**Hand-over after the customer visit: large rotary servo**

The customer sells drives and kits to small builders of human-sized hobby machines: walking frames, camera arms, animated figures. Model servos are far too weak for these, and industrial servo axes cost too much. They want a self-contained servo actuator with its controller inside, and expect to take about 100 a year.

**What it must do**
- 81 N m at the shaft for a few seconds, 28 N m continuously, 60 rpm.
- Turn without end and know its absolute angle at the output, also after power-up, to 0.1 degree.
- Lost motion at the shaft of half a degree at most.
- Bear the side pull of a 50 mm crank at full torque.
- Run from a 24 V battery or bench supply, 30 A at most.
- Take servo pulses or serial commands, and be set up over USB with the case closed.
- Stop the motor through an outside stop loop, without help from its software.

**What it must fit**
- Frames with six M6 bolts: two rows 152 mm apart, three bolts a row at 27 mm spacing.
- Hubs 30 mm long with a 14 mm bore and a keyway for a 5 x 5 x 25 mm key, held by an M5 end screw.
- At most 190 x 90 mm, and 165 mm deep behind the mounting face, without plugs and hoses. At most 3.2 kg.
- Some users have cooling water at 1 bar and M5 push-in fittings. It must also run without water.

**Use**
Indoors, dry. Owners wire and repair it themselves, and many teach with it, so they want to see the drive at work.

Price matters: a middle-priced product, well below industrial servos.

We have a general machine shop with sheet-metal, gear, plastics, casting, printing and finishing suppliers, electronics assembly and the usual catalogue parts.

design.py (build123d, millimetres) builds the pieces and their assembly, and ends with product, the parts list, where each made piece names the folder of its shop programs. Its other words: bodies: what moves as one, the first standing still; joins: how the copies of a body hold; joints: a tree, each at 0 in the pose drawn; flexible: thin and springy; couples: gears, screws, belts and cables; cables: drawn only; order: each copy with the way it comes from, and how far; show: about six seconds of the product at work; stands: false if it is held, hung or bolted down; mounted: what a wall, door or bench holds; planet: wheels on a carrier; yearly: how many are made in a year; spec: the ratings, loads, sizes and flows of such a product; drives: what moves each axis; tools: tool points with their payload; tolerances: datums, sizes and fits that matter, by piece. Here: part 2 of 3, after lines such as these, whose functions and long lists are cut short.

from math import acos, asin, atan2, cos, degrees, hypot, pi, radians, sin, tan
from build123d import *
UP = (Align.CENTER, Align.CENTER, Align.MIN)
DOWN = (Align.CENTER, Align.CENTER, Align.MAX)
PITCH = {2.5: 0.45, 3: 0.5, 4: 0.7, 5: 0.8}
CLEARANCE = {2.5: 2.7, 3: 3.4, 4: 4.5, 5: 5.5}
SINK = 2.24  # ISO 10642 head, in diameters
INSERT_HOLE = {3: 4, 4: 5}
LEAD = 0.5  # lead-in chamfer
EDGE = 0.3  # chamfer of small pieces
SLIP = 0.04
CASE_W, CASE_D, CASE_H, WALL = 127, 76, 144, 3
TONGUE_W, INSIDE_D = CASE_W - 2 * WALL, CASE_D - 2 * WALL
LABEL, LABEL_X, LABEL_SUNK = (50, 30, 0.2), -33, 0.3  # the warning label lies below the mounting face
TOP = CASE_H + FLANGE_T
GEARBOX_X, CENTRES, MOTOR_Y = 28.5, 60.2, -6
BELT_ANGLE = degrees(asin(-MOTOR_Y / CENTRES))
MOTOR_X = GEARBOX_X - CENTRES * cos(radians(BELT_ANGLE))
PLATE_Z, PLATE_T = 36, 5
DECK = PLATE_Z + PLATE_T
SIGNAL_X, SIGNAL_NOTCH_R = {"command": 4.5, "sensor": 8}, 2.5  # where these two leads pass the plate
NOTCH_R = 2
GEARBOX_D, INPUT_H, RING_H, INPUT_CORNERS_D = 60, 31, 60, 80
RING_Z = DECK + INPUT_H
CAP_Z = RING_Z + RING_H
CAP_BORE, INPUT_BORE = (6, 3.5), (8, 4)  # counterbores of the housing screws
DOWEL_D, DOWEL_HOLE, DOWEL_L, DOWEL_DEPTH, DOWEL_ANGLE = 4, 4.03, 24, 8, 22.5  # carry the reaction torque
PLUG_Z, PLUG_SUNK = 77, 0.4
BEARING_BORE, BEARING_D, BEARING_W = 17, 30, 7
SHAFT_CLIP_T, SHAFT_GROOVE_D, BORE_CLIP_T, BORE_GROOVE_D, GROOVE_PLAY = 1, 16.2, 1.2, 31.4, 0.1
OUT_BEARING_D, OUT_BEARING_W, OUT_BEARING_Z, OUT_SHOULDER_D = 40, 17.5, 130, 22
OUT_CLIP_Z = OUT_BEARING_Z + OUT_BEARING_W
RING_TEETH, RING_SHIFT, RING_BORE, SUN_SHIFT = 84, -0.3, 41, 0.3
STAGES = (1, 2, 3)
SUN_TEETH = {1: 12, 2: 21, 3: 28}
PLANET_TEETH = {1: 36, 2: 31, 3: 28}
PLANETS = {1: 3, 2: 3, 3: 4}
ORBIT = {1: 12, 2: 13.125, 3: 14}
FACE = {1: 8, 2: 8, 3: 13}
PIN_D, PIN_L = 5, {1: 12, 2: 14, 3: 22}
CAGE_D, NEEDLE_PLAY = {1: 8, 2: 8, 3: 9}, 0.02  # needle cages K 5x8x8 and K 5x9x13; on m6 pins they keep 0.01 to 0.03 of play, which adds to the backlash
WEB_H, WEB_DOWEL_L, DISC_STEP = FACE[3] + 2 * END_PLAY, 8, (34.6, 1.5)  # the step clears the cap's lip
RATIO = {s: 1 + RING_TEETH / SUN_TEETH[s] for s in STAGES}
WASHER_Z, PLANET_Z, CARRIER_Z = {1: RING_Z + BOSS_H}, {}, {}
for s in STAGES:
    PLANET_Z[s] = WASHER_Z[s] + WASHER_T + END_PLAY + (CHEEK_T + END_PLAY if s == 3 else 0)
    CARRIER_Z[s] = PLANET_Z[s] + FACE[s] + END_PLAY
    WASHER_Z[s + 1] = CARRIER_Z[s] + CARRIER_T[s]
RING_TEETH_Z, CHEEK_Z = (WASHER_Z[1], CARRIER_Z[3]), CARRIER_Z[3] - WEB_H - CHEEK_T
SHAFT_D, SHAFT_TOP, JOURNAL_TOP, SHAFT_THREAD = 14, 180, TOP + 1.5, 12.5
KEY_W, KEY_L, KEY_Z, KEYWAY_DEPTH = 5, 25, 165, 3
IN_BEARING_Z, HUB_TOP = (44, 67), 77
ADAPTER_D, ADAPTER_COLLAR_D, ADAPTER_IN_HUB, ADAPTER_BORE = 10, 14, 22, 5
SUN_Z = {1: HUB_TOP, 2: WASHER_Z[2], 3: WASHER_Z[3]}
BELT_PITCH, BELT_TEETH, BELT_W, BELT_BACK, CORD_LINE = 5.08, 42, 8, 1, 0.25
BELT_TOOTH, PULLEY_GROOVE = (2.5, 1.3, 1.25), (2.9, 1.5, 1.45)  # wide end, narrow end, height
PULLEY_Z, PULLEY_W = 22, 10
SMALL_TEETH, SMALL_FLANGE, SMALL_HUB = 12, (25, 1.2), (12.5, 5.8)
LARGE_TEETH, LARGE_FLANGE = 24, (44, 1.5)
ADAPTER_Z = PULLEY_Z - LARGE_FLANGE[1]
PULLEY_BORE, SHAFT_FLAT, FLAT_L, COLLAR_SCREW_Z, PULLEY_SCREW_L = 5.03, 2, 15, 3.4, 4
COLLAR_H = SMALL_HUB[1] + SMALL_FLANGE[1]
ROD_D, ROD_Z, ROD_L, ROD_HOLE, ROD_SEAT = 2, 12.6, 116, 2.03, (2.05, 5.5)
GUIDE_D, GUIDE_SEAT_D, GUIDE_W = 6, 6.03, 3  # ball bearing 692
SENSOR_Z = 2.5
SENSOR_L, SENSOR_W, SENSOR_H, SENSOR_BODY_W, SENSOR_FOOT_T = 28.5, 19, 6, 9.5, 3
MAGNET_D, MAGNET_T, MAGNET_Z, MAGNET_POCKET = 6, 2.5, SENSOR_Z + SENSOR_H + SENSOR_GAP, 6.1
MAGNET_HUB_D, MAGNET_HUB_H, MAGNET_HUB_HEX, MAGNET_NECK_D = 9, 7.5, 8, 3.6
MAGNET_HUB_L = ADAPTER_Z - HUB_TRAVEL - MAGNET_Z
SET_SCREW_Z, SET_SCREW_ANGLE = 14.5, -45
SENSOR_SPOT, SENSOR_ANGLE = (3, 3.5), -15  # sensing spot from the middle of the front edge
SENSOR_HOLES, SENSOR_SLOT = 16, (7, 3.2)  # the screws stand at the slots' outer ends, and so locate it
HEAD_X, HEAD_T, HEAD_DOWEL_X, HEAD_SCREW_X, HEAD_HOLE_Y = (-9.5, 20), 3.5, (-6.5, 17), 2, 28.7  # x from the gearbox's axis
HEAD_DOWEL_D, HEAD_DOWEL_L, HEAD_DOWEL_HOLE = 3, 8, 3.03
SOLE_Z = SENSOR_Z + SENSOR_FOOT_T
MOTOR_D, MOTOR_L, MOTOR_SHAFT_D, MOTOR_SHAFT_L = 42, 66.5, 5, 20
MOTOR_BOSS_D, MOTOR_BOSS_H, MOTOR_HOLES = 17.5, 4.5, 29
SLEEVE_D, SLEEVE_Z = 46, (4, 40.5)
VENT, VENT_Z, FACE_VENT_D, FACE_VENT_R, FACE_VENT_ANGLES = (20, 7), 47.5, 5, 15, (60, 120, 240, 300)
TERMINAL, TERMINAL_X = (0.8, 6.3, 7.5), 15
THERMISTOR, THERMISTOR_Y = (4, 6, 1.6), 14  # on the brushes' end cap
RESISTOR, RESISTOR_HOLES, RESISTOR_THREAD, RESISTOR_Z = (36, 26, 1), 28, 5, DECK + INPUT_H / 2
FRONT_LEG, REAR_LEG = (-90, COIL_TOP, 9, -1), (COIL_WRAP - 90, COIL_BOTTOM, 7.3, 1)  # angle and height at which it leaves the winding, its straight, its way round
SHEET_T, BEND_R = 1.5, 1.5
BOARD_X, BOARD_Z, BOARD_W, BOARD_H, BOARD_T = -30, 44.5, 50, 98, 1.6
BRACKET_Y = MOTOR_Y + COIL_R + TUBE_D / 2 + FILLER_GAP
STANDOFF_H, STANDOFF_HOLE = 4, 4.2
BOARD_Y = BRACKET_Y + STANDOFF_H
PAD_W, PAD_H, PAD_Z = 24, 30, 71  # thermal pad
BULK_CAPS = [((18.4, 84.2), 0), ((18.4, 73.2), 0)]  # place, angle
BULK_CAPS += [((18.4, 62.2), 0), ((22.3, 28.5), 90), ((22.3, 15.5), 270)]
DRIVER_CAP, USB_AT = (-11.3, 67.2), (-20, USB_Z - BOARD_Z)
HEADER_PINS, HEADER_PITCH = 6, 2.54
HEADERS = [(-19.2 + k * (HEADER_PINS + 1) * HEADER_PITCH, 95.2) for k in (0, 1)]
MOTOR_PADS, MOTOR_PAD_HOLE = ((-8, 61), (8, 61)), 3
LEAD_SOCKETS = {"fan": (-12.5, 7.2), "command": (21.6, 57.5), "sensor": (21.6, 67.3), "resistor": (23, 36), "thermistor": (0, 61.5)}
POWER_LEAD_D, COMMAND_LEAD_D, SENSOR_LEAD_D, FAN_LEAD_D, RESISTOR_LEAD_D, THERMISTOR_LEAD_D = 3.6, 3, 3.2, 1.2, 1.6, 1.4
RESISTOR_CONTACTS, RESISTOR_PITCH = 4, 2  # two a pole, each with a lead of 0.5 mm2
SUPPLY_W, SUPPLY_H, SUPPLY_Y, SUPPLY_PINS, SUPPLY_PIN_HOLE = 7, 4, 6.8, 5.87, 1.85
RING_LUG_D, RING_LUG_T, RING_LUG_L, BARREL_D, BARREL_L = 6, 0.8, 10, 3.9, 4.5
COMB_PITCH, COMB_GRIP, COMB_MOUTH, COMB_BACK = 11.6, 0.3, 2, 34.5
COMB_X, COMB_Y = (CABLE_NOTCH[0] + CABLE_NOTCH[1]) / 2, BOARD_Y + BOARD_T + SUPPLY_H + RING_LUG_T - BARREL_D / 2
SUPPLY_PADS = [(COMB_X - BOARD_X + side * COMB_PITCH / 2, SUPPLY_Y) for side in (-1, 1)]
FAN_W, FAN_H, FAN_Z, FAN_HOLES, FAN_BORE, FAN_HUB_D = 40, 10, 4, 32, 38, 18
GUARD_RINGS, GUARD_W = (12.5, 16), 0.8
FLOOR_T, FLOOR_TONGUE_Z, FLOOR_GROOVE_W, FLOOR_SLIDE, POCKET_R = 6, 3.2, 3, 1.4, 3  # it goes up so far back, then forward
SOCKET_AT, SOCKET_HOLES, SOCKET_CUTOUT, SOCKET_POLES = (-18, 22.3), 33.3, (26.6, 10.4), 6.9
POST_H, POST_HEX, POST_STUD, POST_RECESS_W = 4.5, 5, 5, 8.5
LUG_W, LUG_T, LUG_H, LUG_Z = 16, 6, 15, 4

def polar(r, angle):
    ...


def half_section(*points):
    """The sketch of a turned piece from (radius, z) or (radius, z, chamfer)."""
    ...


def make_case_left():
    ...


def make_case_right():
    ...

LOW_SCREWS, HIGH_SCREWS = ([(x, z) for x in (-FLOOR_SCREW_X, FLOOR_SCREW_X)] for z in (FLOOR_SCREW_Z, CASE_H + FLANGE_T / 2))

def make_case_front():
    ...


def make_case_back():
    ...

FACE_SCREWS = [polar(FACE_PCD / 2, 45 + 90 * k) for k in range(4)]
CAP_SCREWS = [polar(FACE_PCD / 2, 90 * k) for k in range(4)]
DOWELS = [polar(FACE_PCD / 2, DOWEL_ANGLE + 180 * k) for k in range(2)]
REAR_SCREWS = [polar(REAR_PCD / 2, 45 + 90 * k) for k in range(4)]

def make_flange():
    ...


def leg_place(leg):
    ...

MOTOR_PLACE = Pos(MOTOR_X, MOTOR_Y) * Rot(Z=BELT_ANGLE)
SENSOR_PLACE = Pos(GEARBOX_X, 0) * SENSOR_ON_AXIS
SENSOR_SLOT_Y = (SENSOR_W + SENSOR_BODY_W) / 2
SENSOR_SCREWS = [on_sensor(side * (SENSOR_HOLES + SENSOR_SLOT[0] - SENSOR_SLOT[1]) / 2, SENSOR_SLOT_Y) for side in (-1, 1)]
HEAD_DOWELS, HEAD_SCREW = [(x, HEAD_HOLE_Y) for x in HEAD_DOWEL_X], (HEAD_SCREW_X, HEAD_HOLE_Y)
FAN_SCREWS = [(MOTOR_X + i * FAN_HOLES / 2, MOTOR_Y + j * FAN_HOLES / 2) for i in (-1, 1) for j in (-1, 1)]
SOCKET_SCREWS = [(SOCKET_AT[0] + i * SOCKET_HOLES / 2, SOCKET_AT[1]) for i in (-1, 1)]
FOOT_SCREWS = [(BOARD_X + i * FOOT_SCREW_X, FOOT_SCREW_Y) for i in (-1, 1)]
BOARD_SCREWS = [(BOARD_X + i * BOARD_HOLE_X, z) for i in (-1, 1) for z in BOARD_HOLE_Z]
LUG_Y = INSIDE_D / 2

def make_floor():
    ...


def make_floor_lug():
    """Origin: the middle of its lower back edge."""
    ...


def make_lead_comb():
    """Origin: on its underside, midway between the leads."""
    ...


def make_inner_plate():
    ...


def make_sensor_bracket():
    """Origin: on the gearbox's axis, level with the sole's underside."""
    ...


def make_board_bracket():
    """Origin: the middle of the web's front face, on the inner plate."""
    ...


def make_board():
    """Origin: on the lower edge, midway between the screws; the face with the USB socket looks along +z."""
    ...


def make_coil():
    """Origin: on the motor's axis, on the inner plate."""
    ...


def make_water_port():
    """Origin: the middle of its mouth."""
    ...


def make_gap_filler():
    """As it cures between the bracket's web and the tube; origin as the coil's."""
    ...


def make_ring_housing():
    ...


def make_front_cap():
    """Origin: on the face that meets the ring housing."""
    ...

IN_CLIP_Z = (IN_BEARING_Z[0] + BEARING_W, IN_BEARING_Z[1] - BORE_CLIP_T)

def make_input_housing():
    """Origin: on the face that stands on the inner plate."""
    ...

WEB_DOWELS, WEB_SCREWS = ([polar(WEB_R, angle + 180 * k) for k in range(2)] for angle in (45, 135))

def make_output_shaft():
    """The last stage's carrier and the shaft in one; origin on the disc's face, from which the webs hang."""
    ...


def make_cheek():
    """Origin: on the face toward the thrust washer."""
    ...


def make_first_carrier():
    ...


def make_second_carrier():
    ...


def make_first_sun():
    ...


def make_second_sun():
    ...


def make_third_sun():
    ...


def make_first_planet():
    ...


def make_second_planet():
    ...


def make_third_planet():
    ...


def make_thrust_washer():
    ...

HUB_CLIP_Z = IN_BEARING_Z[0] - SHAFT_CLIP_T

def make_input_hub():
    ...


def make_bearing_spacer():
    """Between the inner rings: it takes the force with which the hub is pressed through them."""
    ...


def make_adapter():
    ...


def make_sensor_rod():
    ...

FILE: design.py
def make_magnet_hub():
    with BuildPart() as hub:
        revolve(half_section((MAGNET_POCKET / 2, 0), (MAGNET_HUB_D / 2, 0), (MAGNET_HUB_D / 2, MAGNET_HUB_H, EDGE), (MAGNET_NECK_D / 2, MAGNET_HUB_H),
                             (MAGNET_NECK_D / 2, MAGNET_HUB_L, EDGE), (ROD_HOLE / 2, MAGNET_HUB_L), (ROD_HOLE / 2, MAGNET_T), (MAGNET_POCKET / 2, MAGNET_T)))
        with BuildSketch():  # spanner flats, to set the zero by
            Circle(MAGNET_HUB_D)
            RegularPolygon(MAGNET_HUB_HEX / 2, 6, major_radius=False, mode=Mode.SUBTRACT)
        extrude(amount=MAGNET_T, mode=Mode.SUBTRACT)
        with Locations(Pos(*polar(MAGNET_HUB_D / 2, SET_SCREW_ANGLE), SET_SCREW_Z - MAGNET_Z) * Rot(Z=SET_SCREW_ANGLE) * Rot(Y=90)):
            Hole(3 / 2, MAGNET_HUB_D / 2)
            Hole((3 - PITCH[3]) / 2, MAGNET_HUB_D)
    return hub.part


def make_flange_collar():
    """Origin: under its hub; the set screw comes from +y."""
    hub, hub_h = SMALL_HUB[0] / 2, SMALL_HUB[1]
    with BuildPart() as collar:
        revolve(half_section((PULLEY_BORE / 2, 0, EDGE), (hub, 0, EDGE), (hub, hub_h), (SMALL_FLANGE[0] / 2, hub_h), (SMALL_FLANGE[0] / 2, COLLAR_H, EDGE), (PULLEY_BORE / 2, COLLAR_H, EDGE)))
        with Locations(Pos(0, hub, COLLAR_SCREW_Z) * Rot(X=-90)):
            Hole(3 / 2, hub)
    return collar.part


# ---- Bought units

MOTOR_WALL, MOTOR_FACE_T, ARMATURE_D, ARMATURE_Z, COMMUTATOR_D, BRUSH_Z = 1.5, 4.5, 28, (11, 39), 12, 57


def make_motor_stator():
    """Can, flux sleeve, bearings, magnets, brushes and terminals; origin on the mounting face."""
    can, bore, room = MOTOR_D / 2, (MOTOR_SHAFT_D + SLIP) / 2, MOTOR_D / 2 - MOTOR_WALL
    with BuildPart() as stator:
        revolve(half_section((bore, -MOTOR_BOSS_H), (MOTOR_BOSS_D / 2, -MOTOR_BOSS_H, LEAD), (MOTOR_BOSS_D / 2, 0), (can, 0),
                             (can, SLEEVE_Z[0]), (SLEEVE_D / 2, SLEEVE_Z[0]), (SLEEVE_D / 2, SLEEVE_Z[1], LEAD), (can, SLEEVE_Z[1]), (can, MOTOR_L),
                             (8, MOTOR_L), (8, MOTOR_L + 4.5), (0, MOTOR_L + 4.5), (0, MOTOR_L + 3), (bore, MOTOR_L + 3), (bore, MOTOR_L - 3),
                             (room, MOTOR_L - 3), (room, MOTOR_FACE_T), (bore, MOTOR_FACE_T)))
        rims = stator.edges().filter_by(GeomType.CIRCLE)
        fillet([e for e in rims if abs(e.radius - can) < 0.01 and not 1 < e.center().Z < MOTOR_L - 1 or e.center().Z > MOTOR_L + 4], 1.5)
        with BuildSketch(Plane.XY.offset(ARMATURE_Z[0] - 2)):  # two ferrite magnets
            Circle(room)
            Circle(ARMATURE_D / 2 + 0.5, mode=Mode.SUBTRACT)
            Rectangle(MOTOR_D, 12, mode=Mode.SUBTRACT)
        extrude(amount=ARMATURE_Z[1] - ARMATURE_Z[0] + 4)
        with BuildSketch(Plane.XY.offset(BRUSH_Z - 3)):  # two brushes in their holders
            Rectangle(2 * room - 3, 6)
            Circle(COMMUTATOR_D / 2 + 0.05, mode=Mode.SUBTRACT)
        extrude(amount=MOTOR_L - BRUSH_Z)
        for plane in (Plane.XZ, Plane.YZ):
            with BuildSketch(plane), Locations((0, VENT_Z)):
                RectangleRounded(*VENT, 2.5)
            extrude(amount=can, both=True, mode=Mode.SUBTRACT)
        with GridLocations(MOTOR_HOLES, 0, 2, 1):
            Hole(4 / 2, MOTOR_FACE_T)
        with Locations(*[polar(FACE_VENT_R, a) for a in FACE_VENT_ANGLES]):
            Hole(FACE_VENT_D / 2, MOTOR_FACE_T)
        with Locations((0, 0, MOTOR_L)), GridLocations(2 * TERMINAL_X, 0, 2, 1):
            Box(*TERMINAL, align=UP)
    return stator.part


def make_motor_rotor():
    """Shaft, five-slot armature, windings, fan and commutator."""
    low, high = ARMATURE_Z
    shaft, end = MOTOR_SHAFT_D / 2, -MOTOR_BOSS_H - MOTOR_SHAFT_L
    with BuildPart() as rotor:
        revolve(half_section((0, end), (shaft, end, LEAD), (shaft, MOTOR_FACE_T + 0.1), (4.5, MOTOR_FACE_T + 0.1), (4.5, low - 4), (11.5, low - 4, 2.5), (11.5, high + 4, 2.5),
                             (COMMUTATOR_D / 2, high + 4), (COMMUTATOR_D / 2, MOTOR_L - 3.1), (shaft, MOTOR_L - 3.1), (shaft, MOTOR_L + 2), (0, MOTOR_L + 2)))
        with BuildSketch(Plane.XY.offset(low)):
            Circle(ARMATURE_D / 2)
            with PolarLocations(ARMATURE_D / 2, 5):
                Rectangle(4, 2.5, mode=Mode.SUBTRACT)
        extrude(amount=high - low)
        with Locations((0, 0, VENT_Z - 3)):
            Cylinder(17, 1, align=UP)
            with PolarLocations(13.5, 9):
                Box(6, 1, 6, align=UP)
        with Locations((0, SHAFT_FLAT, end)):
            Box(MOTOR_SHAFT_D, MOTOR_SHAFT_D, FLAT_L, align=(Align.CENTER, Align.MIN, Align.MIN), mode=Mode.SUBTRACT)
    return rotor.part


def pulley_radius(teeth):
    return teeth * BELT_PITCH / (2 * pi) - CORD_LINE


def pulley(teeth, flange, flange_places, bore):
    """Origin: under the teeth; a groove lies on +x."""
    wide, narrow, depth = PULLEY_GROOVE
    with BuildPart() as wheel:
        with BuildSketch():
            Circle(pulley_radius(teeth))
            with PolarLocations(pulley_radius(teeth), teeth):
                Polygon((0, wide / 2), (-depth, narrow / 2), (-depth, -narrow / 2), (0, -wide / 2), align=None, mode=Mode.SUBTRACT)
        extrude(amount=PULLEY_W)
        with Locations(*[(0, 0, z) for z in flange_places]):
            Cylinder(flange[0] / 2, flange[1], align=UP)
        Hole(bore / 2)
        ends = wheel.edges().filter_by(GeomType.CIRCLE).filter_by(lambda e: abs(e.radius - bore / 2) < 0.01)
        chamfer(ends, EDGE)
    return wheel.part


def make_small_pulley():
    with BuildPart() as wheel:
        add(pulley(SMALL_TEETH, SMALL_FLANGE, [PULLEY_W], PULLEY_BORE))
        with Locations(Pos(0, pulley_radius(SMALL_TEETH), PULLEY_W / 2) * Rot(X=-90)):
            Hole(3 / 2, pulley_radius(SMALL_TEETH))
    return wheel.part


def make_large_pulley():
    return pulley(LARGE_TEETH, LARGE_FLANGE, [-LARGE_FLANGE[1], PULLEY_W], ADAPTER_D)


BELT_SPREAD = degrees(asin((pulley_radius(LARGE_TEETH) - pulley_radius(SMALL_TEETH)) / CENTRES))


def belt_tooth_places():
    """Each tooth's root, with +x pointing out of the belt; a tooth lies at the far side of either pulley."""
    small, large, wrap = pulley_radius(SMALL_TEETH), pulley_radius(LARGE_TEETH), 90 + BELT_SPREAD
    arc, span = radians(wrap) * (large + CORD_LINE), CENTRES * cos(radians(BELT_SPREAD))
    places = []
    for k in range(BELT_TEETH):
        way, count = (1, k) if k <= BELT_TEETH // 2 else (-1, BELT_TEETH - k)
        run = count * BELT_PITCH
        if run < arc + span:
            angle = min(count * 360 / LARGE_TEETH, wrap)
            places.append(Pos(CENTRES, 0) * Rot(Z=way * angle) * Pos(large, way * max(run - arc, 0)))
        else:
            places.append(Rot(Z=way * (180 - (BELT_TEETH // 2 - count) * 360 / SMALL_TEETH)) * Pos(small, 0))
    return places


def make_belt():
    """Origin: on the motor's axis, the gearbox toward +x."""
    wide, narrow, height = BELT_TOOTH
    wrap = 90 + BELT_SPREAD
    with BuildPart() as belt:
        with BuildSketch():
            for back, mode in ((BELT_BACK, Mode.ADD), (0, Mode.SUBTRACT)):
                small, large = pulley_radius(SMALL_TEETH) + back, pulley_radius(LARGE_TEETH) + back
                with BuildLine():
                    left = CenterArc((0, 0), small, wrap, 360 - 2 * wrap)
                    right = CenterArc((CENTRES, 0), large, -wrap, 2 * wrap)
                    Line(left @ 0, right @ 1)
                    Line(left @ 1, right @ 0)
                make_face(mode=mode)
            with Locations(*belt_tooth_places()):
                Polygon((0.2, wide / 2 + 0.1), (-height, narrow / 2), (-height, -narrow / 2), (0.2, -wide / 2 - 0.1), align=None)
        extrude(amount=BELT_W, dir=(0, 0, 1))
    return belt.part


FAN_SCREW_SEAT = FAN_H - 3


def make_fan_frame():
    post = (FAN_W - FAN_HOLES) / 2
    with BuildPart() as frame:
        with BuildSketch(Plane.XY, Plane.XY.offset(FAN_H - 2)):
            RectangleRounded(FAN_W, FAN_W, post)
        extrude(amount=2)
        Cylinder(FAN_W / 2 - 0.2, FAN_H, align=UP)
        with GridLocations(FAN_HOLES, FAN_HOLES, 2, 2):
            Cylinder(post, FAN_H, align=UP)
        Hole(FAN_BORE / 2)
        with BuildSketch():  # guard rings, struts and motor base
            for r in reversed(GUARD_RINGS):
                Circle(r + GUARD_W / 2)
                Circle(r - GUARD_W / 2, mode=Mode.SUBTRACT)
            Circle(FAN_HUB_D / 2)
            with PolarLocations(14, 4, 30):
                Rectangle(11.2, 2.5)
        extrude(amount=1.5)
        Cylinder(7, 7, align=UP)
        with Locations((0, 0, FAN_H)):
            Hole((3 + SLIP) / 2, FAN_H - 1)
            with GridLocations(FAN_HOLES, FAN_HOLES, 2, 2):
                CounterBoreHole(CLEARANCE[3] / 2, 3, FAN_H - FAN_SCREW_SEAT)
    return frame.part


def make_fan_impeller():
    with BuildPart() as impeller:
        with PolarLocations(13, 7), Locations(Pos(Z=5.7) * Rot(X=35)):
            Box(12, 9, 0.8)
        Cylinder(FAN_BORE / 2 - 0.6, FAN_H, align=UP, mode=Mode.INTERSECT)
        with Locations((0, 0, 2)):
            Cylinder(FAN_HUB_D / 2, FAN_H - 2.5, align=UP)
            Cylinder(7.5, 5.1, align=UP, mode=Mode.SUBTRACT)
            Cylinder(3 / 2, 6, align=UP)
    return impeller.part


def make_sensor():
    """Origin: the middle of the lower front edge."""
    with BuildPart() as sensor:
        Box(SENSOR_L, SENSOR_W, SENSOR_FOOT_T, align=(Align.CENTER, Align.MIN, Align.MIN))
        Box(SENSOR_L, SENSOR_BODY_W, SENSOR_H, align=(Align.CENTER, Align.MIN, Align.MIN))
        with BuildSketch(), Locations((0, SENSOR_SLOT_Y)), GridLocations(SENSOR_HOLES, 0, 2, 1):
            SlotOverall(*SENSOR_SLOT)
        extrude(amount=SENSOR_FOOT_T, mode=Mode.SUBTRACT)
    return sensor.part


SOCKET_NUT_H = 3.5


def make_socket():
    """D-sub 7W2, shell size A (DIN 41652), with M3 nuts on its flange; origin under the flange."""
    with BuildPart() as socket:
        with BuildSketch():
            RectangleRounded(39.1, 12.5, 1)
        extrude(amount=1)
        with GridLocations(SOCKET_HOLES, 0, 2, 1):
            Cylinder(2.5, SOCKET_NUT_H, align=UP)
            Hole(3 / 2)
        for height, inset, mode in ((5.5, 0, Mode.ADD), (-6, 0, Mode.ADD), (-6, 0.8, Mode.SUBTRACT)):
            with BuildSketch() as shell:
                Trapezoid(26.4 - inset, 9.2 - inset, 80)
                fillet(shell.vertices(), 2.5)
            extrude(amount=height, mode=mode)
        with Locations((0, 0, -5)):
            with GridLocations(2 * SOCKET_POLES, 0, 2, 1):
                Cylinder(1.8, 17, align=UP)
            with Locations((-2.7, 1.4), (0, 1.4), (2.7, 1.4), (-1.35, -1.4), (1.35, -1.4)):
                Cylinder(0.5, 13, align=UP)
    return socket.part


def make_jack_post():
    """Holds the socket from outside, and takes the plug's M3 locking screw; origin on its shoulder."""
    with BuildPart() as post:
        with BuildSketch():
            RegularPolygon(POST_HEX / 2, 6, major_radius=False)
        extrude(amount=POST_H)
        Cylinder(3 / 2, POST_STUD, align=DOWN)
        with Locations((0, 0, POST_H)):
            Hole(3 / 2, POST_H - 1)
    return post.part


def can_capacitor(diameter, height):
    """Surface-mount can on its base, whose plus corners are cut."""
    base = 0.16 * diameter
    with BuildPart() as can:
        with BuildSketch() as foot:
            Rectangle(diameter + 0.3, diameter + 0.3)
            chamfer(foot.vertices().group_by(Axis.X)[0], base)
        extrude(amount=base)
        Cylinder(diameter / 2, height, align=UP)
        fillet(can.edges().sort_by(Axis.Z)[-1], LEAD)
    return can.part


def make_usb_socket():
    """USB 2.0 mini-B receptacle, its mouth toward -x."""
    with BuildPart() as socket:
        with BuildSketch(Plane.YZ.offset(-5.9)) as shell, Locations((0, 2)):
            Rectangle(7.7, 4)
            chamfer(shell.vertices().group_by(Axis.Y)[0], 0.7)
        extrude(amount=9.2)
        with BuildSketch(Plane.YZ.offset(-5.9)), Locations((0, 2)):
            RectangleRounded(6.9, 3.1, 0.6)
            Rectangle(5, 1, mode=Mode.SUBTRACT)
        extrude(amount=6, mode=Mode.SUBTRACT)
        with Locations((-2.2, 0, 4)), GridLocations(0, 3.6, 1, 2):  # the plug's spring tongues
            Box(4.6, 0.9, 1, align=DOWN, mode=Mode.SUBTRACT)
        with GridLocations(5.5, 0, 2, 1):
            Box(1.4, 9.9, 0.3, align=UP)
    return socket.part


def make_pin_header():
    """Origin: under the first pin."""
    with BuildPart() as header:
        with GridLocations(HEADER_PITCH, 0, HEADER_PINS, 1, align=(Align.MIN, Align.CENTER)):
            Box(HEADER_PITCH, 2.5, 2.5, align=UP)
            Box(0.64, 0.64, 8.5, align=UP)
    return header.part


def make_supply_terminal():
    """Origin: on the board."""
    with BuildPart() as terminal:
        Box(SUPPLY_W, SUPPLY_W, SUPPLY_H, align=UP)
        with GridLocations(SUPPLY_PINS, SUPPLY_PINS, 2, 2):
            Box(SUPPLY_W - SUPPLY_PINS, SUPPLY_W - SUPPLY_PINS, BOARD_T, align=DOWN)
        Hole(3 / 2)
    return terminal.part


def make_ring_lug():
    """Origin: under its eye; the lead comes from +y."""
    with BuildPart() as lug:
        with BuildSketch():
            Circle(RING_LUG_D / 2)
            Rectangle(BARREL_D - 2 * RING_LUG_T, RING_LUG_L - BARREL_L + 1, align=(Align.CENTER, Align.MIN))
            Circle(3.2 / 2, mode=Mode.SUBTRACT)
        extrude(amount=RING_LUG_T)
        with Locations(Pos(0, RING_LUG_L, RING_LUG_T - BARREL_D / 2) * Rot(X=-90)):
            Cylinder(BARREL_D / 2, BARREL_L, align=DOWN)
            Cylinder(BARREL_D / 2 - RING_LUG_T, BARREL_L, align=DOWN, mode=Mode.SUBTRACT)
    return lug.part


def make_braking_resistor():
    """Thick film on a steel plate; origin under its middle."""
    length, width, thickness = RESISTOR
    with BuildPart() as resistor:
        with BuildSketch():
            RectangleRounded(length, width, NOTCH_R)
            with GridLocations(RESISTOR_HOLES, 0, 2, 1):
                Circle(CLEARANCE[3] / 2, mode=Mode.SUBTRACT)
        extrude(amount=thickness)
    return resistor.part


def make_thermistor():
    with BuildPart() as thermistor:
        Box(*THERMISTOR, align=UP)
        fillet(thermistor.edges().filter_by(Axis.Z), 1)
    return thermistor.part


def make_thermal_pad():
    with BuildPart() as pad:
        Box(PAD_W, STANDOFF_H - SHEET_T, PAD_H, align=(Align.CENTER, Align.MIN, Align.CENTER))
    return pad.part


def make_warning_label():
    with BuildPart() as label:
        with BuildSketch():
            RectangleRounded(LABEL[0], LABEL[1], POCKET_R)
        extrude(amount=LABEL[2])
    return label.part


# ---- Standard parts

def tube(bore, outside, length, inner_edge=None, outer_edge=None):
    inner, outer = ((c,) if c else () for c in (inner_edge, outer_edge))
    with BuildPart() as part:
        revolve(half_section((bore / 2, 0, *inner), (outside / 2, 0, *outer), (outside / 2, length, *outer), (bore / 2, length, *inner)))
    return part.part


def screw(size, length, head, key):
    """head: its half section from the shank outward; key: the hexagon socket's size and depth."""
    top = max(p[1] for p in head)
    with BuildPart() as part:
        revolve(half_section((0, -length), (size / 2, -length, 0.12 * size), *head, (0, top)))
        with BuildSketch(Plane.XY.offset(top)):
            RegularPolygon(key[0] / 2, 6, major_radius=False)
        extrude(amount=-key[1], mode=Mode.SUBTRACT)
    return part.part


def cap_screw(size, length):
    head, key = {3: (5.5, 2.5), 4: (7, 3)}[size]
    return screw(size, length, [(size / 2, 0), (head / 2, 0), (head / 2, size, 0.1 * size)], (key, 0.55 * size))


def button_screw(size, length):
    head, height, key = 1.9 * size, 0.55 * size, {2.5: 1.5, 3: 2, 4: 2.5}[size]
    return screw(size, length, [(size / 2, 0), (head / 2, 0), (head / 2, 0.15 * height), (0.42 * head, 0.55 * height), (0.22 * head, height)], (key, 0.6 * height))


def sunk_screw(size, length):
    return screw(size, length, [(size / 2, -(SINK - 1) * size / 2), (SINK * size / 2, 0)], ({3: 2, 4: 2.5, 5: 3}[size], 0.44 * size))


def set_screw(length):
    return screw(3, length, [(3 / 2, 0)], (1.5, 1.2))


def pin(diameter, length):
    return tube(0, diameter, length, None, 0.08 * diameter)


def circlip(bore, outside, thickness, gap):
    with BuildPart() as clip:
        with BuildSketch():
            Circle(outside / 2)
            Circle(bore / 2, mode=Mode.SUBTRACT)
            Rectangle(outside, gap, align=(Align.MIN, Align.CENTER), mode=Mode.SUBTRACT)
        extrude(amount=thickness)
    return clip.part


def make_key():
    with BuildPart() as key:
        with BuildSketch(Plane.YZ):
            SlotOverall(KEY_L, KEY_W, rotation=90)
        extrude(amount=KEY_W)
    return key.part


def insert(size, length):
    with BuildPart() as bush:
        Cylinder(INSERT_HOLE[size] / 2, length, align=DOWN)
        Hole(size / 2)
    return bush.part


# ---- Gear timing: each carrier stands as the sun that it bears

CARRIER_ANGLE, SUN_ANGLE = {3: 0}, {}
for s in reversed(STAGES):
    SUN_ANGLE[s] = CARRIER_ANGLE[s - 1] = CARRIER_ANGLE[s] * RATIO[s] + (180 / SUN_TEETH[s] if PLANET_TEETH[s] % 2 == 0 else 0)


def on_axis(z, angle=0):
    return Pos(GEARBOX_X, 0, z) * Rot(Z=angle)


def orbit_places(stage, z):
    """The planets' places, each turned as it has rolled in the ring."""
    angles = [CARRIER_ANGLE[stage] + 360 * k / PLANETS[stage] for k in range(PLANETS[stage])]
    return [on_axis(z) * Pos(polar(ORBIT[stage], a)) * Rot(Z=a * (1 - RING_TEETH / PLANET_TEETH[stage])) for a in angles]


def pin_z(stage):
    return CHEEK_Z if stage == 3 else CARRIER_Z[stage] - FACE[stage]


def on_board(at, y=BOARD_Y):
    """A place on the board, at a depth in the product."""
    return [BOARD_X + at[0], y, BOARD_Z + at[1]]


if __name__ == "__main__":
    flip, to_front, to_back = Rot(X=180), Rot(X=90), Rot(X=-90)
    planets = {1: make_first_planet(), 2: make_second_planet(), 3: make_third_planet()}
    pins = {s: pin(PIN_D, PIN_L[s]) for s in STAGES}
    cages = {s: tube(PIN_D, CAGE_D[s], FACE[s]) for s in (1, 3)}
    inner_ring, outer_ring = tube(BEARING_BORE, 21.2, BEARING_W, EDGE), tube(21.6, BEARING_D, BEARING_W, None, EDGE)
    bore_clip, shaft_clip = circlip(25.4, BORE_GROOVE_D, BORE_CLIP_T, 6), circlip(SHAFT_GROOVE_D, 20.8, SHAFT_CLIP_T, 2)
    washer, dowel, standoff = make_thrust_washer(), pin(DOWEL_D, DOWEL_L), tube(3, STANDOFF_HOLE, STANDOFF_H)
    lug, lug_insert, fan_insert, jack_post = make_floor_lug(), insert(4, LUG_T), insert(3, FAN_Z), make_jack_post()
    web_dowel, head_dowel, pulley_screw = pin(DOWEL_D, WEB_DOWEL_L), pin(HEAD_DOWEL_D, HEAD_DOWEL_L), set_screw(PULLEY_SCREW_L)
    port, supply_terminal, ring_lug, header = make_water_port(), make_supply_terminal(), make_ring_lug(), make_pin_header()
    m3x4, m3x5, m3x6, m3x8 = (button_screw(3, length) for length in (4, 5, 6, 8))
    m2_5x8, m4x10 = button_screw(2.5, 8), button_screw(4, 10)
    m3x10, m3x16, m4x35 = cap_screw(3, 10), cap_screw(3, 16), cap_screw(4, 35)
    bulk_capacitor = can_capacitor(10, 10.2)
    sunk_m3x8, sunk_m4x8, sunk_m4x12, sunk_m5x16 = sunk_screw(3, 8), sunk_screw(4, 8), sunk_screw(4, 12), sunk_screw(5, 16)
    assembly = Compound(children=[
        Pos(Y=-CASE_D / 2) * Rot(Z=180) * to_front * make_case_front(),  # Case front-1
        Pos(X=-CASE_W / 2) * Rot(Z=90) * to_front * make_case_left(),  # Case left-1
        Pos(X=CASE_W / 2) * Rot(Z=-90) * to_front * make_case_right(),  # Case right-1
        Pos(Y=INSIDE_D / 2) * Rot(Z=180) * to_front * make_case_back(),  # Case back-1
        *[Pos(x, CASE_D / 2, z) * to_back * m2_5x8 for x, z in HIGH_SCREWS],  # Back screw
        Pos(Z=CASE_H) * make_flange(),  # Flange-1
        Pos(LABEL_X, 0, TOP - LABEL_SUNK) * make_warning_label(),  # Warning label-1
        *[on_axis(TOP) * Pos(p) * sunk_m5x16 for p in FACE_SCREWS],  # Flange screw
        on_axis(CAP_Z) * make_front_cap(),  # Front cap-1
        on_axis(RING_Z) * make_ring_housing(),  # Ring housing-1
        on_axis(DECK) * make_input_housing(),  # Input housing-1
        on_axis(PLUG_Z) * Pos(Y=PLUG_SUNK - GEARBOX_D / 2) * to_front * sunk_m4x8,  # Grease plug-1
        *[on_axis(CAP_Z - DOWEL_DEPTH) * Pos(p) * dowel for p in DOWELS],  # Dowel
        *[on_axis(CASE_H - CAP_BORE[1]) * Pos(p) * m3x16 for p in CAP_SCREWS],  # Cap screw
        *[on_axis(DECK + INPUT_BORE[1]) * Pos(p) * flip * m4x35 for p in FACE_SCREWS],  # Housing screw
        on_axis(CARRIER_Z[3]) * make_output_shaft(),  # Output shaft-1
        on_axis(KEY_Z) * Pos(X=SHAFT_D / 2 - KEYWAY_DEPTH) * make_key(),  # Key-1
        on_axis(OUT_BEARING_Z) * tube(BEARING_BORE, 24.6, OUT_BEARING_W, LEAD),  # Output bearing inner ring-1
        on_axis(OUT_BEARING_Z) * tube(25, OUT_BEARING_D, OUT_BEARING_W, None, LEAD),  # Output bearing outer ring-1
        *[on_axis(z) * inner_ring for z in IN_BEARING_Z],  # Bearing inner ring
        *[on_axis(z) * outer_ring for z in IN_BEARING_Z],  # Bearing outer ring
        on_axis(IN_BEARING_Z[0] + BEARING_W) * make_bearing_spacer(),  # Bearing spacer-1
        *[on_axis(z) * bore_clip for z in IN_CLIP_Z],  # Bore circlip
        *[on_axis(z) * shaft_clip for z in (OUT_CLIP_Z, HUB_CLIP_Z)],  # Shaft circlip
        on_axis(CHEEK_Z) * make_cheek(),  # Cheek-1
        *[on_axis(CHEEK_Z) * Pos(p) * web_dowel for p in WEB_DOWELS],  # Cheek dowel
        *[on_axis(CHEEK_Z) * Pos(p) * flip * sunk_m3x8 for p in WEB_SCREWS],  # Cheek screw
        *[place * planets[3] for place in orbit_places(3, PLANET_Z[3])],  # Third planet
        *[place * cages[3] for place in orbit_places(3, PLANET_Z[3])],  # Long needle cage
        *[place * pins[3] for place in orbit_places(3, pin_z(3))],  # Long planet pin
        on_axis(SUN_Z[3], SUN_ANGLE[3]) * make_third_sun(),  # Third sun-1
        on_axis(CARRIER_Z[2], CARRIER_ANGLE[2]) * make_second_carrier(),  # Second carrier-1
        *[place * planets[2] for place in orbit_places(2, PLANET_Z[2])],  # Second planet
        on_axis(SUN_Z[2], SUN_ANGLE[2]) * make_second_sun(),  # Second sun-1
        on_axis(CARRIER_Z[1], CARRIER_ANGLE[1]) * make_first_carrier(),  # First carrier-1
        *[place * planets[1] for place in orbit_places(1, PLANET_Z[1])],  # First planet
        *[place * cages[1] for s in (1, 2) for place in orbit_places(s, PLANET_Z[s])],  # Short needle cage
        *[place * pins[2] for place in orbit_places(2, pin_z(2))],  # Middle planet pin
        *[place * pins[1] for place in orbit_places(1, pin_z(1))],  # Short planet pin
        *[on_axis(WASHER_Z[s]) * washer for s in STAGES],  # Thrust washer
        on_axis(SUN_Z[1], SUN_ANGLE[1]) * make_first_sun(),  # First sun-1
        on_axis(DECK) * make_input_hub(),  # Input hub-1
        on_axis(ADAPTER_Z) * make_adapter(),  # Adapter-1
        on_axis(PULLEY_Z, BELT_ANGLE) * make_large_pulley(),  # Large pulley-1
        on_axis(ROD_Z) * make_sensor_rod(),  # Sensor rod-1
        on_axis(ADAPTER_Z) * tube(ROD_D, 3.4, GUIDE_W),  # Rod bearing inner ring-1
        on_axis(ADAPTER_Z) * tube(3.6, GUIDE_D, GUIDE_W, None, 0.2),  # Rod bearing outer ring-1
        on_axis(MAGNET_Z) * make_magnet_hub(),  # Magnet hub-1
        on_axis(MAGNET_Z) * tube(0, MAGNET_D, MAGNET_T, None, 0.2),  # Magnet-1
        on_axis(SET_SCREW_Z, SET_SCREW_ANGLE) * Pos(X=ROD_D / 2 + 3) * Rot(Y=90) * set_screw(3),  # Set screw-1
        Pos(Z=PLATE_Z) * make_inner_plate(),  # Inner plate-1
        *[on_axis(PLATE_Z) * Pos(p) * flip * sunk_m4x12 for p in REAR_SCREWS],  # Plate screw
        Pos(COMB_X, COMB_Y, PLATE_Z) * make_lead_comb(),  # Lead comb-1
        Pos(Z=DECK) * MOTOR_PLACE * make_motor_stator(),  # Motor stator-1
        Pos(Z=DECK) * MOTOR_PLACE * make_motor_rotor(),  # Motor rotor-1
        *[Pos(Z=PLATE_Z) * MOTOR_PLACE * Pos(X=x) * flip * m4x10 for x in (-MOTOR_HOLES / 2, MOTOR_HOLES / 2)],  # Motor screw
        Pos(Z=PULLEY_Z) * MOTOR_PLACE * make_small_pulley(),  # Small pulley-1

        Pos(Z=PULLEY_Z - COLLAR_H) * MOTOR_PLACE * make_flange_collar(),  # Flange collar-1
        *[MOTOR_PLACE * Pos(0, SHAFT_FLAT + PULLEY_SCREW_L, z) * to_back * pulley_screw for z in (PULLEY_Z + PULLEY_W / 2, PULLEY_Z - COLLAR_H + COLLAR_SCREW_Z)],  # Pulley screw
        MOTOR_PLACE * Pos(0, THERMISTOR_Y, DECK + MOTOR_L) * make_thermistor(),  # Thermistor-1
        on_axis(RESISTOR_Z) * Pos(Y=GEARBOX_D / 2) * to_back * make_braking_resistor(),  # Braking resistor-1
        *[on_axis(RESISTOR_Z) * Pos(side * RESISTOR_HOLES / 2, GEARBOX_D / 2 + RESISTOR[2]) * to_back * m3x5 for side in (-1, 1)],  # Resistor screw
        Pos(Z=PULLEY_Z + (PULLEY_W - BELT_W) / 2) * MOTOR_PLACE * make_belt(),  # Belt-1
        Pos(MOTOR_X, MOTOR_Y, DECK) * make_coil(),  # Coil-1
        *[Pos(leg_place(leg)) * Rot(Z=angle) * port for leg, angle in ((FRONT_LEG, 0), (REAR_LEG, 90))],  # Water port
        Pos(MOTOR_X, MOTOR_Y, DECK) * make_gap_filler(),  # Gap filler-1
        Pos(BOARD_X, BRACKET_Y, DECK) * make_board_bracket(),  # Board bracket-1
        *[Pos(x, y, DECK + SHEET_T) * m3x6 for x, y in FOOT_SCREWS],  # Bracket screw
        *[Pos(x, BRACKET_Y, z) * to_back * standoff for x, z in BOARD_SCREWS],  # Standoff
        Pos(BOARD_X, BRACKET_Y + SHEET_T, PAD_Z) * make_thermal_pad(),  # Thermal pad-1
        Pos(BOARD_X, BOARD_Y + BOARD_T, BOARD_Z) * to_front * make_board(),  # Board-1
        *[Pos(*on_board(at)) * to_front * Rot(Z=angle) * bulk_capacitor for at, angle in BULK_CAPS],  # Bulk capacitor
        Pos(*on_board(DRIVER_CAP)) * to_front * can_capacitor(5, 5.4),  # Driver capacitor-1
        Pos(*on_board(USB_AT)) * to_front * make_usb_socket(),  # USB socket-1
        *[Pos(*on_board(at)) * to_front * header for at in HEADERS],  # Pin header
        *[Pos(*on_board(at, BOARD_Y + BOARD_T)) * to_back * supply_terminal for at in SUPPLY_PADS],  # Supply terminal
        *[Pos(*on_board(at, BOARD_Y + BOARD_T + SUPPLY_H)) * to_back * ring_lug for at in SUPPLY_PADS],  # Ring lug
        *[Pos(*on_board(at, BOARD_Y + BOARD_T + SUPPLY_H + RING_LUG_T)) * to_back * m3x4 for at in SUPPLY_PADS],  # Terminal screw
        *[Pos(x, BOARD_Y + BOARD_T, z) * to_back * m3x5 for x, z in BOARD_SCREWS],  # Board screw
        Pos(0, 0, 0) * make_floor(),  # Floor-1
        *[Pos(x, LUG_Y, LUG_Z) * lug for x, _ in LOW_SCREWS],  # Floor lug
        *[Pos(x, LUG_Y, z) * to_back * lug_insert for x, z in LOW_SCREWS],  # Lug insert
        *[Pos(x, CASE_D / 2, z) * to_back * sunk_m4x8 for x, z in LOW_SCREWS],  # Floor screw
        *[Pos(*p, FAN_Z) * fan_insert for p in FAN_SCREWS],  # Fan insert
        Pos(MOTOR_X, MOTOR_Y, FAN_Z) * make_fan_frame(),  # Fan frame-1
        Pos(MOTOR_X, MOTOR_Y, FAN_Z) * make_fan_impeller(),  # Fan impeller-1
        *[Pos(*p, FAN_Z + FAN_SCREW_SEAT) * m3x10 for p in FAN_SCREWS],  # Fan screw
        Pos(Z=SENSOR_Z) * SENSOR_PLACE * make_sensor(),  # Hall sensor-1
        *[on_axis(SENSOR_Z) * Pos(p) * flip * m3x8 for p in SENSOR_SCREWS],  # Sensor screw
        on_axis(SOLE_Z) * make_sensor_bracket(),  # Sensor bracket-1
        *[on_axis(PLATE_Z - HEAD_T) * Pos(p) * head_dowel for p in HEAD_DOWELS],  # Head dowel
        on_axis(PLATE_Z - HEAD_T) * Pos(HEAD_SCREW) * flip * m3x8,  # Head screw-1
        Pos(*SOCKET_AT, FLOOR_T) * make_socket(),  # Socket-1
        *[Pos(*p, POST_H) * flip * jack_post for p in SOCKET_SCREWS],  # Jack post
    ])


def copies(name, first, last=None):
    return [f"{name}-{k}" for k in range(first, (last or first) + 1)]


def made(folder, material, finish):
    return {"folder": folder, "material": material, "finish": finish}


def put(names, way=None, travel=40, **words):
    step = {"put": [names] if isinstance(names, str) else names, **words}
    return {**step, "from": way, "travel": travel} if way else step


def bearing(k):
    return [f"Bearing inner ring-{k}", f"Bearing outer ring-{k}"]


def hinge(name, on, at):
    return {"name": name, "type": "hinge", "on": on, "moves": name, "at": list(at), "axis": [0, 0, 1]}


def lead(diameter, colour, *way):
    """way: (point, heading) pairs."""
    return {"d": diameter, "finish": f"{colour} rubber", "through": [["frame", list(at), list(Vector(heading).normalized())] for at, heading in way]}


def supply_lead(side, colour):
    """From the socket's power contact, in an S of two equal arcs, through the comb into its ring lug."""
    start, end = Vector(SOCKET_AT[0] + side * SOCKET_POLES, SOCKET_AT[1], FLOOR_T + 12), Vector(COMB_X + side * COMB_PITCH / 2, COMB_Y, PLATE_Z)
    chord = (end - start).normalized()
    lug = (end.X, end.Y, BOARD_Z + SUPPLY_Y - RING_LUG_L)
    return lead(POWER_LEAD_D, colour, (start, ABOVE), ((start + end) / 2, chord * 2 * chord.Z - Vector(ABOVE)), (end, ABOVE), (lug, ABOVE))


def motor_lead(pole, colour):
    """From a motor terminal, over the can's rim, into its hole in the board."""
    start = (MOTOR_PLACE * Pos((-1, 1)[pole] * TERMINAL_X, TERMINAL[1] / 2, DECK + MOTOR_L + TERMINAL[2] - 1.5)).position
    end = Vector(*on_board(MOTOR_PADS[pole]))
    return lead(POWER_LEAD_D, colour, (start, BACK), ((start + end) / 2 + (0, 1, 0.2), (end - start) - (0, 10, 0)), (end, BACK))


def plug(name, mouth, y=BOARD_Y + BOARD_T + 2):
    """Where a lead enters its socket; mouth: that place on the board, from the socket's middle."""
    return Vector(*on_board(tuple(Vector(LEAD_SOCKETS[name]) + mouth), y))


def fan_lead(side, colour):
    """Over the floor's lug, and up through the gap behind the plate."""
    apart, end = Vector(side * (FAN_LEAD_D + 0.1) / 2, 0), plug("fan", (0, -2.5))
    way = (((-34, MOTOR_Y + FAN_W / 2, FAN_Z + FAN_H - 1), BACK), ((-36, 26, 20), (-0.3, 0.7, 0.7)),
           ((end.X, BEHIND_PLATE, PLATE_Z - 2), ABOVE), ((end.X, BEHIND_PLATE, DECK - 1), ABOVE), (end, ABOVE))
    return lead(FAN_LEAD_D, colour, *[(apart + at, heading) for at, heading in way])


def up_to_socket(name):
    """Through the plate's notch, up behind the gearbox, and into the board's right edge."""
    x, end = SIGNAL_X[name], plug(name, (2.5, 0))
    return [*[((x, BEHIND_PLATE, z), ABOVE) for z in (PLATE_Z, RING_Z + 14)], ((x, BEHIND_PLATE - 1, end.Z - (x - end.X)), (0, -0.15, 1)), (end, (-1, 0, 0))]


def command_lead():
    """From the socket's five signal contacts, behind the black supply lead."""
    return lead(COMMAND_LEAD_D, "grey", ((*SOCKET_AT, FLOOR_T + 8), ABOVE), ((-13, 28, 23), (0.7, 0.6, 0.4)), ((-3.5, 32.3, 26), (0.9, 0.2, 0.35)), *up_to_socket("command"))


def sensor_lead():
    """Along its channel, and back over the socket."""
    def from_sensor(run):
        return (SENSOR_PLACE * Pos(-SENSOR_L / 2 - run, SENSOR_BODY_W / 2, SENSOR_Z + SENSOR_H / 2)).position, (*polar(-1, SENSOR_ANGLE), 0)

    return lead(SENSOR_LEAD_D, "light grey", from_sensor(0), from_sensor(8), ((-3.5, 17, 12), (0, 0.8, 0.6)), ((3, 27.5, 20.5), (0.6, 0.55, 0.6)), *up_to_socket("sensor"))


def resistor_lead(contact):
    """From a solder tab at the resistor's upper edge, over to the board's wing; each tab takes two."""
    aside = (contact - (RESISTOR_CONTACTS - 1) / 2) * RESISTOR_PITCH
    end = plug("resistor", (4, aside), BOARD_Y + BOARD_T + RESISTOR_LEAD_D / 2 + 0.1)
    x, y, top = GEARBOX_X + aside, GEARBOX_D / 2 + RESISTOR[2] + RESISTOR_LEAD_D / 2, RESISTOR_Z + RESISTOR[1] / 2
    return lead(RESISTOR_LEAD_D, "white", ((x, y, top - 2), ABOVE), ((GEARBOX_X - 11, y - 1.2, end.Z), (-1, -0.2, 0)), ((SIGNAL_X["sensor"], end.Y, end.Z), (-1, 0, 0)), (end, (-1, 0, 0)))


def thermistor_lead():
    """Twin lead, in a bow from the motor's end cap down into its socket on the board's face."""
    start = (MOTOR_PLACE * Pos(0, THERMISTOR_Y + THERMISTOR[1] / 2, DECK + MOTOR_L + THERMISTOR[2] / 2)).position
    end = plug("thermistor", (0, 2.5), BOARD_Y - 2)
    return lead(THERMISTOR_LEAD_D, "black", (start, (0, 1, 1)), ((end.X - 0.8, end.Y - 5, end.Z + 5), BACK), (end, BELOW))


BEHIND_PLATE = INSIDE_D / 2 - 1.7
ABOVE, BELOW, FRONT, BACK = [0, 0, 1], [0, 0, -1], [0, -1, 0], [0, 1, 0]
MOTOR_BACK = [*polar(1, 90 + BELT_ANGLE), 0]
ORDINAL = {1: "First", 2: "Second", 3: "Third"}
CARRIER_BODY = {0: "input", 1: "first carrier", 2: "second carrier", 3: "output"}
PLANET_COPIES = {s: copies(f"{ORDINAL[s]} planet", 1, PLANETS[s]) for s in STAGES}
CAGE_COPIES = {1: copies("Short needle cage", 1, 3), 2: copies("Short needle cage", 4, 6), 3: copies("Long needle cage", 1, 4)}
PIN_COPIES = {1: copies("Short planet pin", 1, 3), 2: copies("Middle planet pin", 1, 3), 3: copies("Long planet pin", 1, 4)}
CARRIER_COPY = {0: "Input hub-1", 1: "First carrier-1", 2: "Second carrier-1", 3: "Output shaft-1"}
PLANET_BODIES = [(s, k, f"{ORDINAL[s].lower()} planet {k + 1}") for s in STAGES for k in range(PLANETS[s])]
BOARD_PARTS = [*copies("Bulk capacitor", 1, len(BULK_CAPS)), "Driver capacitor-1", "USB socket-1", *copies("Pin header", 1, 2)]
MOTOR = "brushed DC motor 775, 24 V, 21000 rpm, 0.3 N m at 30 A, shaft with a flat, suppression capacitors inside"
FAN = "axial fan 40 x 40 x 10, 5 V 0.5 W"
ROD_BEARING = "ball bearing 692-2Z, 2 x 6 x 3"
OUT_BEARING = "double-row angular contact ball bearing 3203-2RS, 17 x 40 x 17.5, C 14.3 kN, C0 8.8 kN"
SHEET, ALLOY, STEEL, GEAR_STEEL, BRASS = "aluminium 5052-H32", "aluminium 6061-T6", "alloy steel 42CrMo4", "case-hardening steel 16MnCr5", "brass C360"
RATED_LEVER = 170
CLEAR, RUBBER, RED = "PC V0", "rubber EPDM", "#962828 anodised"

product = {
    "name": "81 N m rotary servo actuator",
    "yearly": 100,
    "pieces": {
        **{f"Case {wall}": made(f"case_{wall}", CLEAR, "clear") for wall in ("front", "left", "right", "back")},
        "Flange": made("flange", SHEET, "aluminium"),
        "Floor": made("floor", CLEAR, "clear"),
        "Floor lug": made("floor_lug", CLEAR, "clear"),
        "Lead comb": made("lead_comb", RUBBER, "black rubber"),
        "Inner plate": made("inner_plate", SHEET, "aluminium"),
        "Board bracket": made("board_bracket", SHEET, "aluminium"),
        "Board": made("board", "FR4", "#1f5a26 plastic"),
        "Coil": made("coil", "copper", "tin"),
        "Water port": made("water_port", BRASS, "tin"),
        "Ring housing": made("ring_housing", STEEL, "blackened steel"),
        "Front cap": made("front_cap", ALLOY, RED),
        "Input housing": made("input_housing", ALLOY, RED),
        "Output shaft": made("output_shaft", STEEL, "blackened steel"),
        "Cheek": made("cheek", STEEL, "steel"),
        **{f"{ORDINAL[s]} carrier": made(f"{ORDINAL[s].lower()}_carrier", STEEL, "steel") for s in (1, 2)},
        **{f"{ORDINAL[s]} {gear}": made(f"{ORDINAL[s].lower()}_{gear}", GEAR_STEEL, "steel") for s in STAGES for gear in ("sun", "planet")},
        "Thrust washer": made("thrust_washer", "spring steel", "steel"),
        "Input hub": made("input_hub", STEEL, "steel"),
        "Adapter": made("adapter", STEEL, "steel"),
        "Sensor rod": made("sensor_rod", "stainless steel 304", "stainless steel"),
        "Magnet hub": made("magnet_hub", ALLOY, "aluminium"),
        "Sensor bracket": made("sensor_bracket", ALLOY, "aluminium"),
        "Bearing spacer": made("bearing_spacer", ALLOY, "aluminium"),
        "Flange collar": made("flange_collar", ALLOY, "aluminium"),
        "Motor stator": {"bought": MOTOR, "material": "steel", "finish": "zinc steel", "grams": 235,
                         "threads": [{"male": False, "d": 4, "pitch": PITCH[4], "from": [x, 0, 0], "to": [x, 0, MOTOR_FACE_T]} for x in (-MOTOR_HOLES / 2, MOTOR_HOLES / 2)]},
        "Motor rotor": {"bought": MOTOR, "material": "steel", "finish": "steel", "grams": 120},
        "Small pulley": {"bought": "timing pulley XL, 12 teeth, 10 wide, one flange, bore 5, tapped M3", "material": "aluminium", "finish": "aluminium", "grams": 7,
                         "threads": [{"male": False, "d": 3, "pitch": PITCH[3], "from": [0, pulley_radius(SMALL_TEETH) - PULLEY_GROOVE[2], PULLEY_W / 2], "to": [0, PULLEY_BORE / 2, PULLEY_W / 2]}]},
        "Large pulley": {"bought": "timing pulley XL, 24 teeth, 10 between its flanges, bore 10 H7", "material": "aluminium", "finish": "aluminium", "grams": 38},
        "Belt": {"bought": "timing belt 84XL031", "material": "rubber", "finish": "#555555 rubber", "grams": 4},
        "Fan frame": {"bought": FAN, "material": "PBT-GF30", "finish": "#a03232 plastic", "grams": 11},
        "Fan impeller": {"bought": FAN, "material": "PBT-GF30", "finish": "#a01818 plastic", "grams": 4},
        "Hall sensor": {"bought": "absolute Hall angle sensor, 12 bit, 5 V, flange mount 28.5 x 19", "material": "PBT-GF30", "finish": "#9a9ca2 plastic", "grams": 6},
        "Socket": {"bought": "D-sub 7W2 panel connector, male, 2 x 40 A and 5 signal contacts", "material": "steel", "finish": "zinc steel", "grams": 12,
                   "threads": [{"male": False, "d": 3, "pitch": PITCH[3], "from": [x, 0, 0], "to": [x, 0, SOCKET_NUT_H]} for x in (-SOCKET_HOLES / 2, SOCKET_HOLES / 2)]},
        "Jack post": {"bought": "D-sub jack post M3, hexagon 5 x 4.5, stud 5", "material": "brass", "finish": "nickel", "grams": 0.8,
                      "threads": [{"male": True, "d": 3, "pitch": PITCH[3], "from": [0, 0, 0], "to": [0, 0, -POST_STUD]}]},
        "Bulk capacitor": {"bought": "polymer capacitor 120 uF 50 V, 3 A ripple, SMD 10 x 10.2", "material": "aluminium", "finish": "#70747e plastic", "grams": 1.2},
        "Driver capacitor": {"bought": "electrolytic capacitor 22 uF 25 V, SMD 5 x 5.4", "material": "aluminium", "finish": "#70747e plastic", "grams": 0.2},
        "USB socket": {"bought": "USB mini-B socket, SMD", "material": "steel", "finish": "#a03232 paint", "grams": 0.7},
        "Pin header": {"bought": "pin header 1 x 6, pitch 2.54", "material": "PBT-GF30", "finish": "#6e2020 plastic", "grams": 0.4},
        "Supply terminal": {"bought": "PCB screw terminal M3, 7 x 7, four pins, 50 A", "material": "brass", "finish": "tin", "grams": 1.5,
                            "threads": [{"male": False, "d": 3, "pitch": PITCH[3], "from": [0, 0, SUPPLY_H], "to": [0, 0, 0]}]},
        "Ring lug": {"bought": "crimp ring lug M3, 2.5 mm2", "material": "copper", "finish": "tin", "grams": 0.6},
        "Braking resistor": {"bought": "braking resistor 1.8 ohm, thick film on steel 36 x 26, 100 W on a heat sink, 600 W for 0.1 s", "material": "stainless steel 430", "finish": "#27405e paint", "grams": 8},
        "Thermistor": {"bought": "NTC surface thermistor 10k, with twin lead and plug", "material": "epoxy", "finish": "black plastic", "grams": 0.3},
        "Warning label": {"bought": "self-adhesive polycarbonate label 50 x 30 x 0.2, printed: Load can sink, with or without power. Where this could hurt someone, fit a counterweight or a brake on the driven joint",
                          "material": CLEAR, "finish": "#d8a818 plastic", "grams": 0.4},
        "Gap filler": {"bought": "thermal gap filler, two-part silicone, 3.5 W/mK", "material": "silicone", "finish": "grey rubber", "grams": 2},
        "Thermal pad": {"bought": "thermal gap pad 24 x 30 x 3, 6 W/mK, self-adhesive", "material": "silicone", "finish": "grey rubber", "grams": 5},  # drawn squeezed to 2.5
        "Output bearing inner ring": {"bought": OUT_BEARING, "material": "steel", "finish": "steel", "grams": 30},
        "Output bearing outer ring": {"bought": OUT_BEARING, "material": "steel", "finish": "steel", "grams": 66},
        "Bearing inner ring": {"bought": "BEARING 6903"},
        "Bearing outer ring": {"bought": "BEARING 6903"},
        "Rod bearing inner ring": {"bought": ROD_BEARING, "material": "steel", "finish": "steel", "grams": 0.1},
        "Rod bearing outer ring": {"bought": ROD_BEARING, "material": "steel", "finish": "steel", "grams": 0.3},
        "Short needle cage": {"bought": "needle roller bearing K 5x8x8", "material": "steel", "finish": "steel", "grams": 0.7},
        "Long needle cage": {"bought": "needle roller bearing K 5x9x13", "material": "steel", "finish": "steel", "grams": 1.7},
        # The planet pins are pressed flush with their carrier or cheek; none may be over length, or it takes up the stages' end play.
        **{f"{name} planet pin": {"bought": f"hardened ground dowel pin ISO 8734 {PIN_D} x {PIN_L[s]}, length +0/-0.2", "material": "bearing steel 100Cr6", "finish": "steel", "grams": grams}
           for s, name, grams in zip(STAGES, ("Short", "Middle", "Long"), (1.8, 2.1, 3.4))},
        "Bore circlip": {"bought": "circlip DIN 472 30 x 1.2", "material": "spring steel", "finish": "blackened steel", "grams": 2, "flexible": True},
        "Shaft circlip": {"bought": "circlip DIN 471 17 x 1", "material": "spring steel", "finish": "blackened steel", "grams": 0.8, "flexible": True},
        "Key": {"bought": "parallel key DIN 6885 A 5 x 5 x 25", "material": "steel C45", "finish": "blackened steel", "grams": 4.7},
        "Dowel": {"bought": f"hardened ground dowel pin ISO 8734 {DOWEL_D} x {DOWEL_L}", "material": "bearing steel 100Cr6", "finish": "steel", "grams": 2.3},
        "Cheek dowel": {"bought": f"hardened ground dowel pin ISO 8734 {DOWEL_D} x {WEB_DOWEL_L}", "material": "bearing steel 100Cr6", "finish": "steel", "grams": 0.8},
        "Head dowel": {"bought": f"ISO2338 {HEAD_DOWEL_D}x{HEAD_DOWEL_L}"},
        "Magnet": {"bought": f"MAGNET {MAGNET_D}x{MAGNET_T}"},  # poled across its diameter
        # Screws in the drive and the flange go in with medium threadlocker, which is kept off the polycarbonate.
        "Set screw": {"bought": "ISO4026 M3x3"},
        "Flange screw": {"bought": "ISO10642 M5x16"},
        "Grease plug": {"bought": "ISO10642 M4x8", "finish": "blackened steel"},
        "Cap screw": {"bought": "ISO4762 M3x16"},
        "Housing screw": {"bought": "ISO4762 M4x35"},
        "Plate screw": {"bought": "ISO10642 M4x12"},
        "Motor screw": {"bought": "ISO7380 M4x10"},
        "Bracket screw": {"bought": "ISO7380 M3x6"},
        "Board screw": {"bought": "ISO7380 M3x5"},
        "Floor screw": {"bought": "ISO10642 M4x8"},
        "Fan screw": {"bought": "ISO4762 M3x10"},
        "Standoff": {"bought": f"STANDOFF M3x{STANDOFF_H}"},
        "Fan insert": {"bought": f"INSERT M3x{FAN_Z}"},
        "Lug insert": {"bought": f"INSERT M4x{LUG_T}"},
        "Sensor screw": {"bought": "ISO7380 M3x8"},
        "Head screw": {"bought": "ISO7380 M3x8"},
        "Cheek screw": {"bought": "ISO10642 M3x8"},
        "Pulley screw": {"bought": f"ISO4026 M3x{PULLEY_SCREW_L}"},
        "Resistor screw": {"bought": "ISO7380 M3x5"},
        "Terminal screw": {"bought": "ISO7380 M3x4"},
        "Back screw": {"bought": "ISO7380 M2.5x8"},
    },
    "bodies": {
        "frame": ["Flange-1"],
        # Thrust washers and needle cages float, and are listed with the piece that they lie on
        "output": ["Output shaft-1", "Key-1", "Output bearing inner ring-1", "Shaft circlip-1", *PIN_COPIES[3], *CAGE_COPIES[3],
                   "Cheek-1", *copies("Cheek dowel", 1, 2), *copies("Cheek screw", 1, 2),
                   "Sensor rod-1", "Rod bearing inner ring-1", "Magnet hub-1", "Magnet-1", "Set screw-1"],
        **{CARRIER_BODY[s]: [CARRIER_COPY[s], f"{ORDINAL[s + 1]} sun-1", f"Thrust washer-{s + 1}", *PIN_COPIES[s], *CAGE_COPIES[s]] for s in (2, 1)},
        "input": ["Input hub-1", "First sun-1", *copies("Bearing inner ring", 1, 2), "Bearing spacer-1", "Shaft circlip-2", "Adapter-1", "Large pulley-1", "Rod bearing outer ring-1"],
        **{name: [PLANET_COPIES[s][k]] for s, k, name in PLANET_BODIES},
        "motor": ["Motor rotor-1", "Small pulley-1", "Flange collar-1", *copies("Pulley screw", 1, 2)],
        "fan": ["Fan impeller-1"],
    },
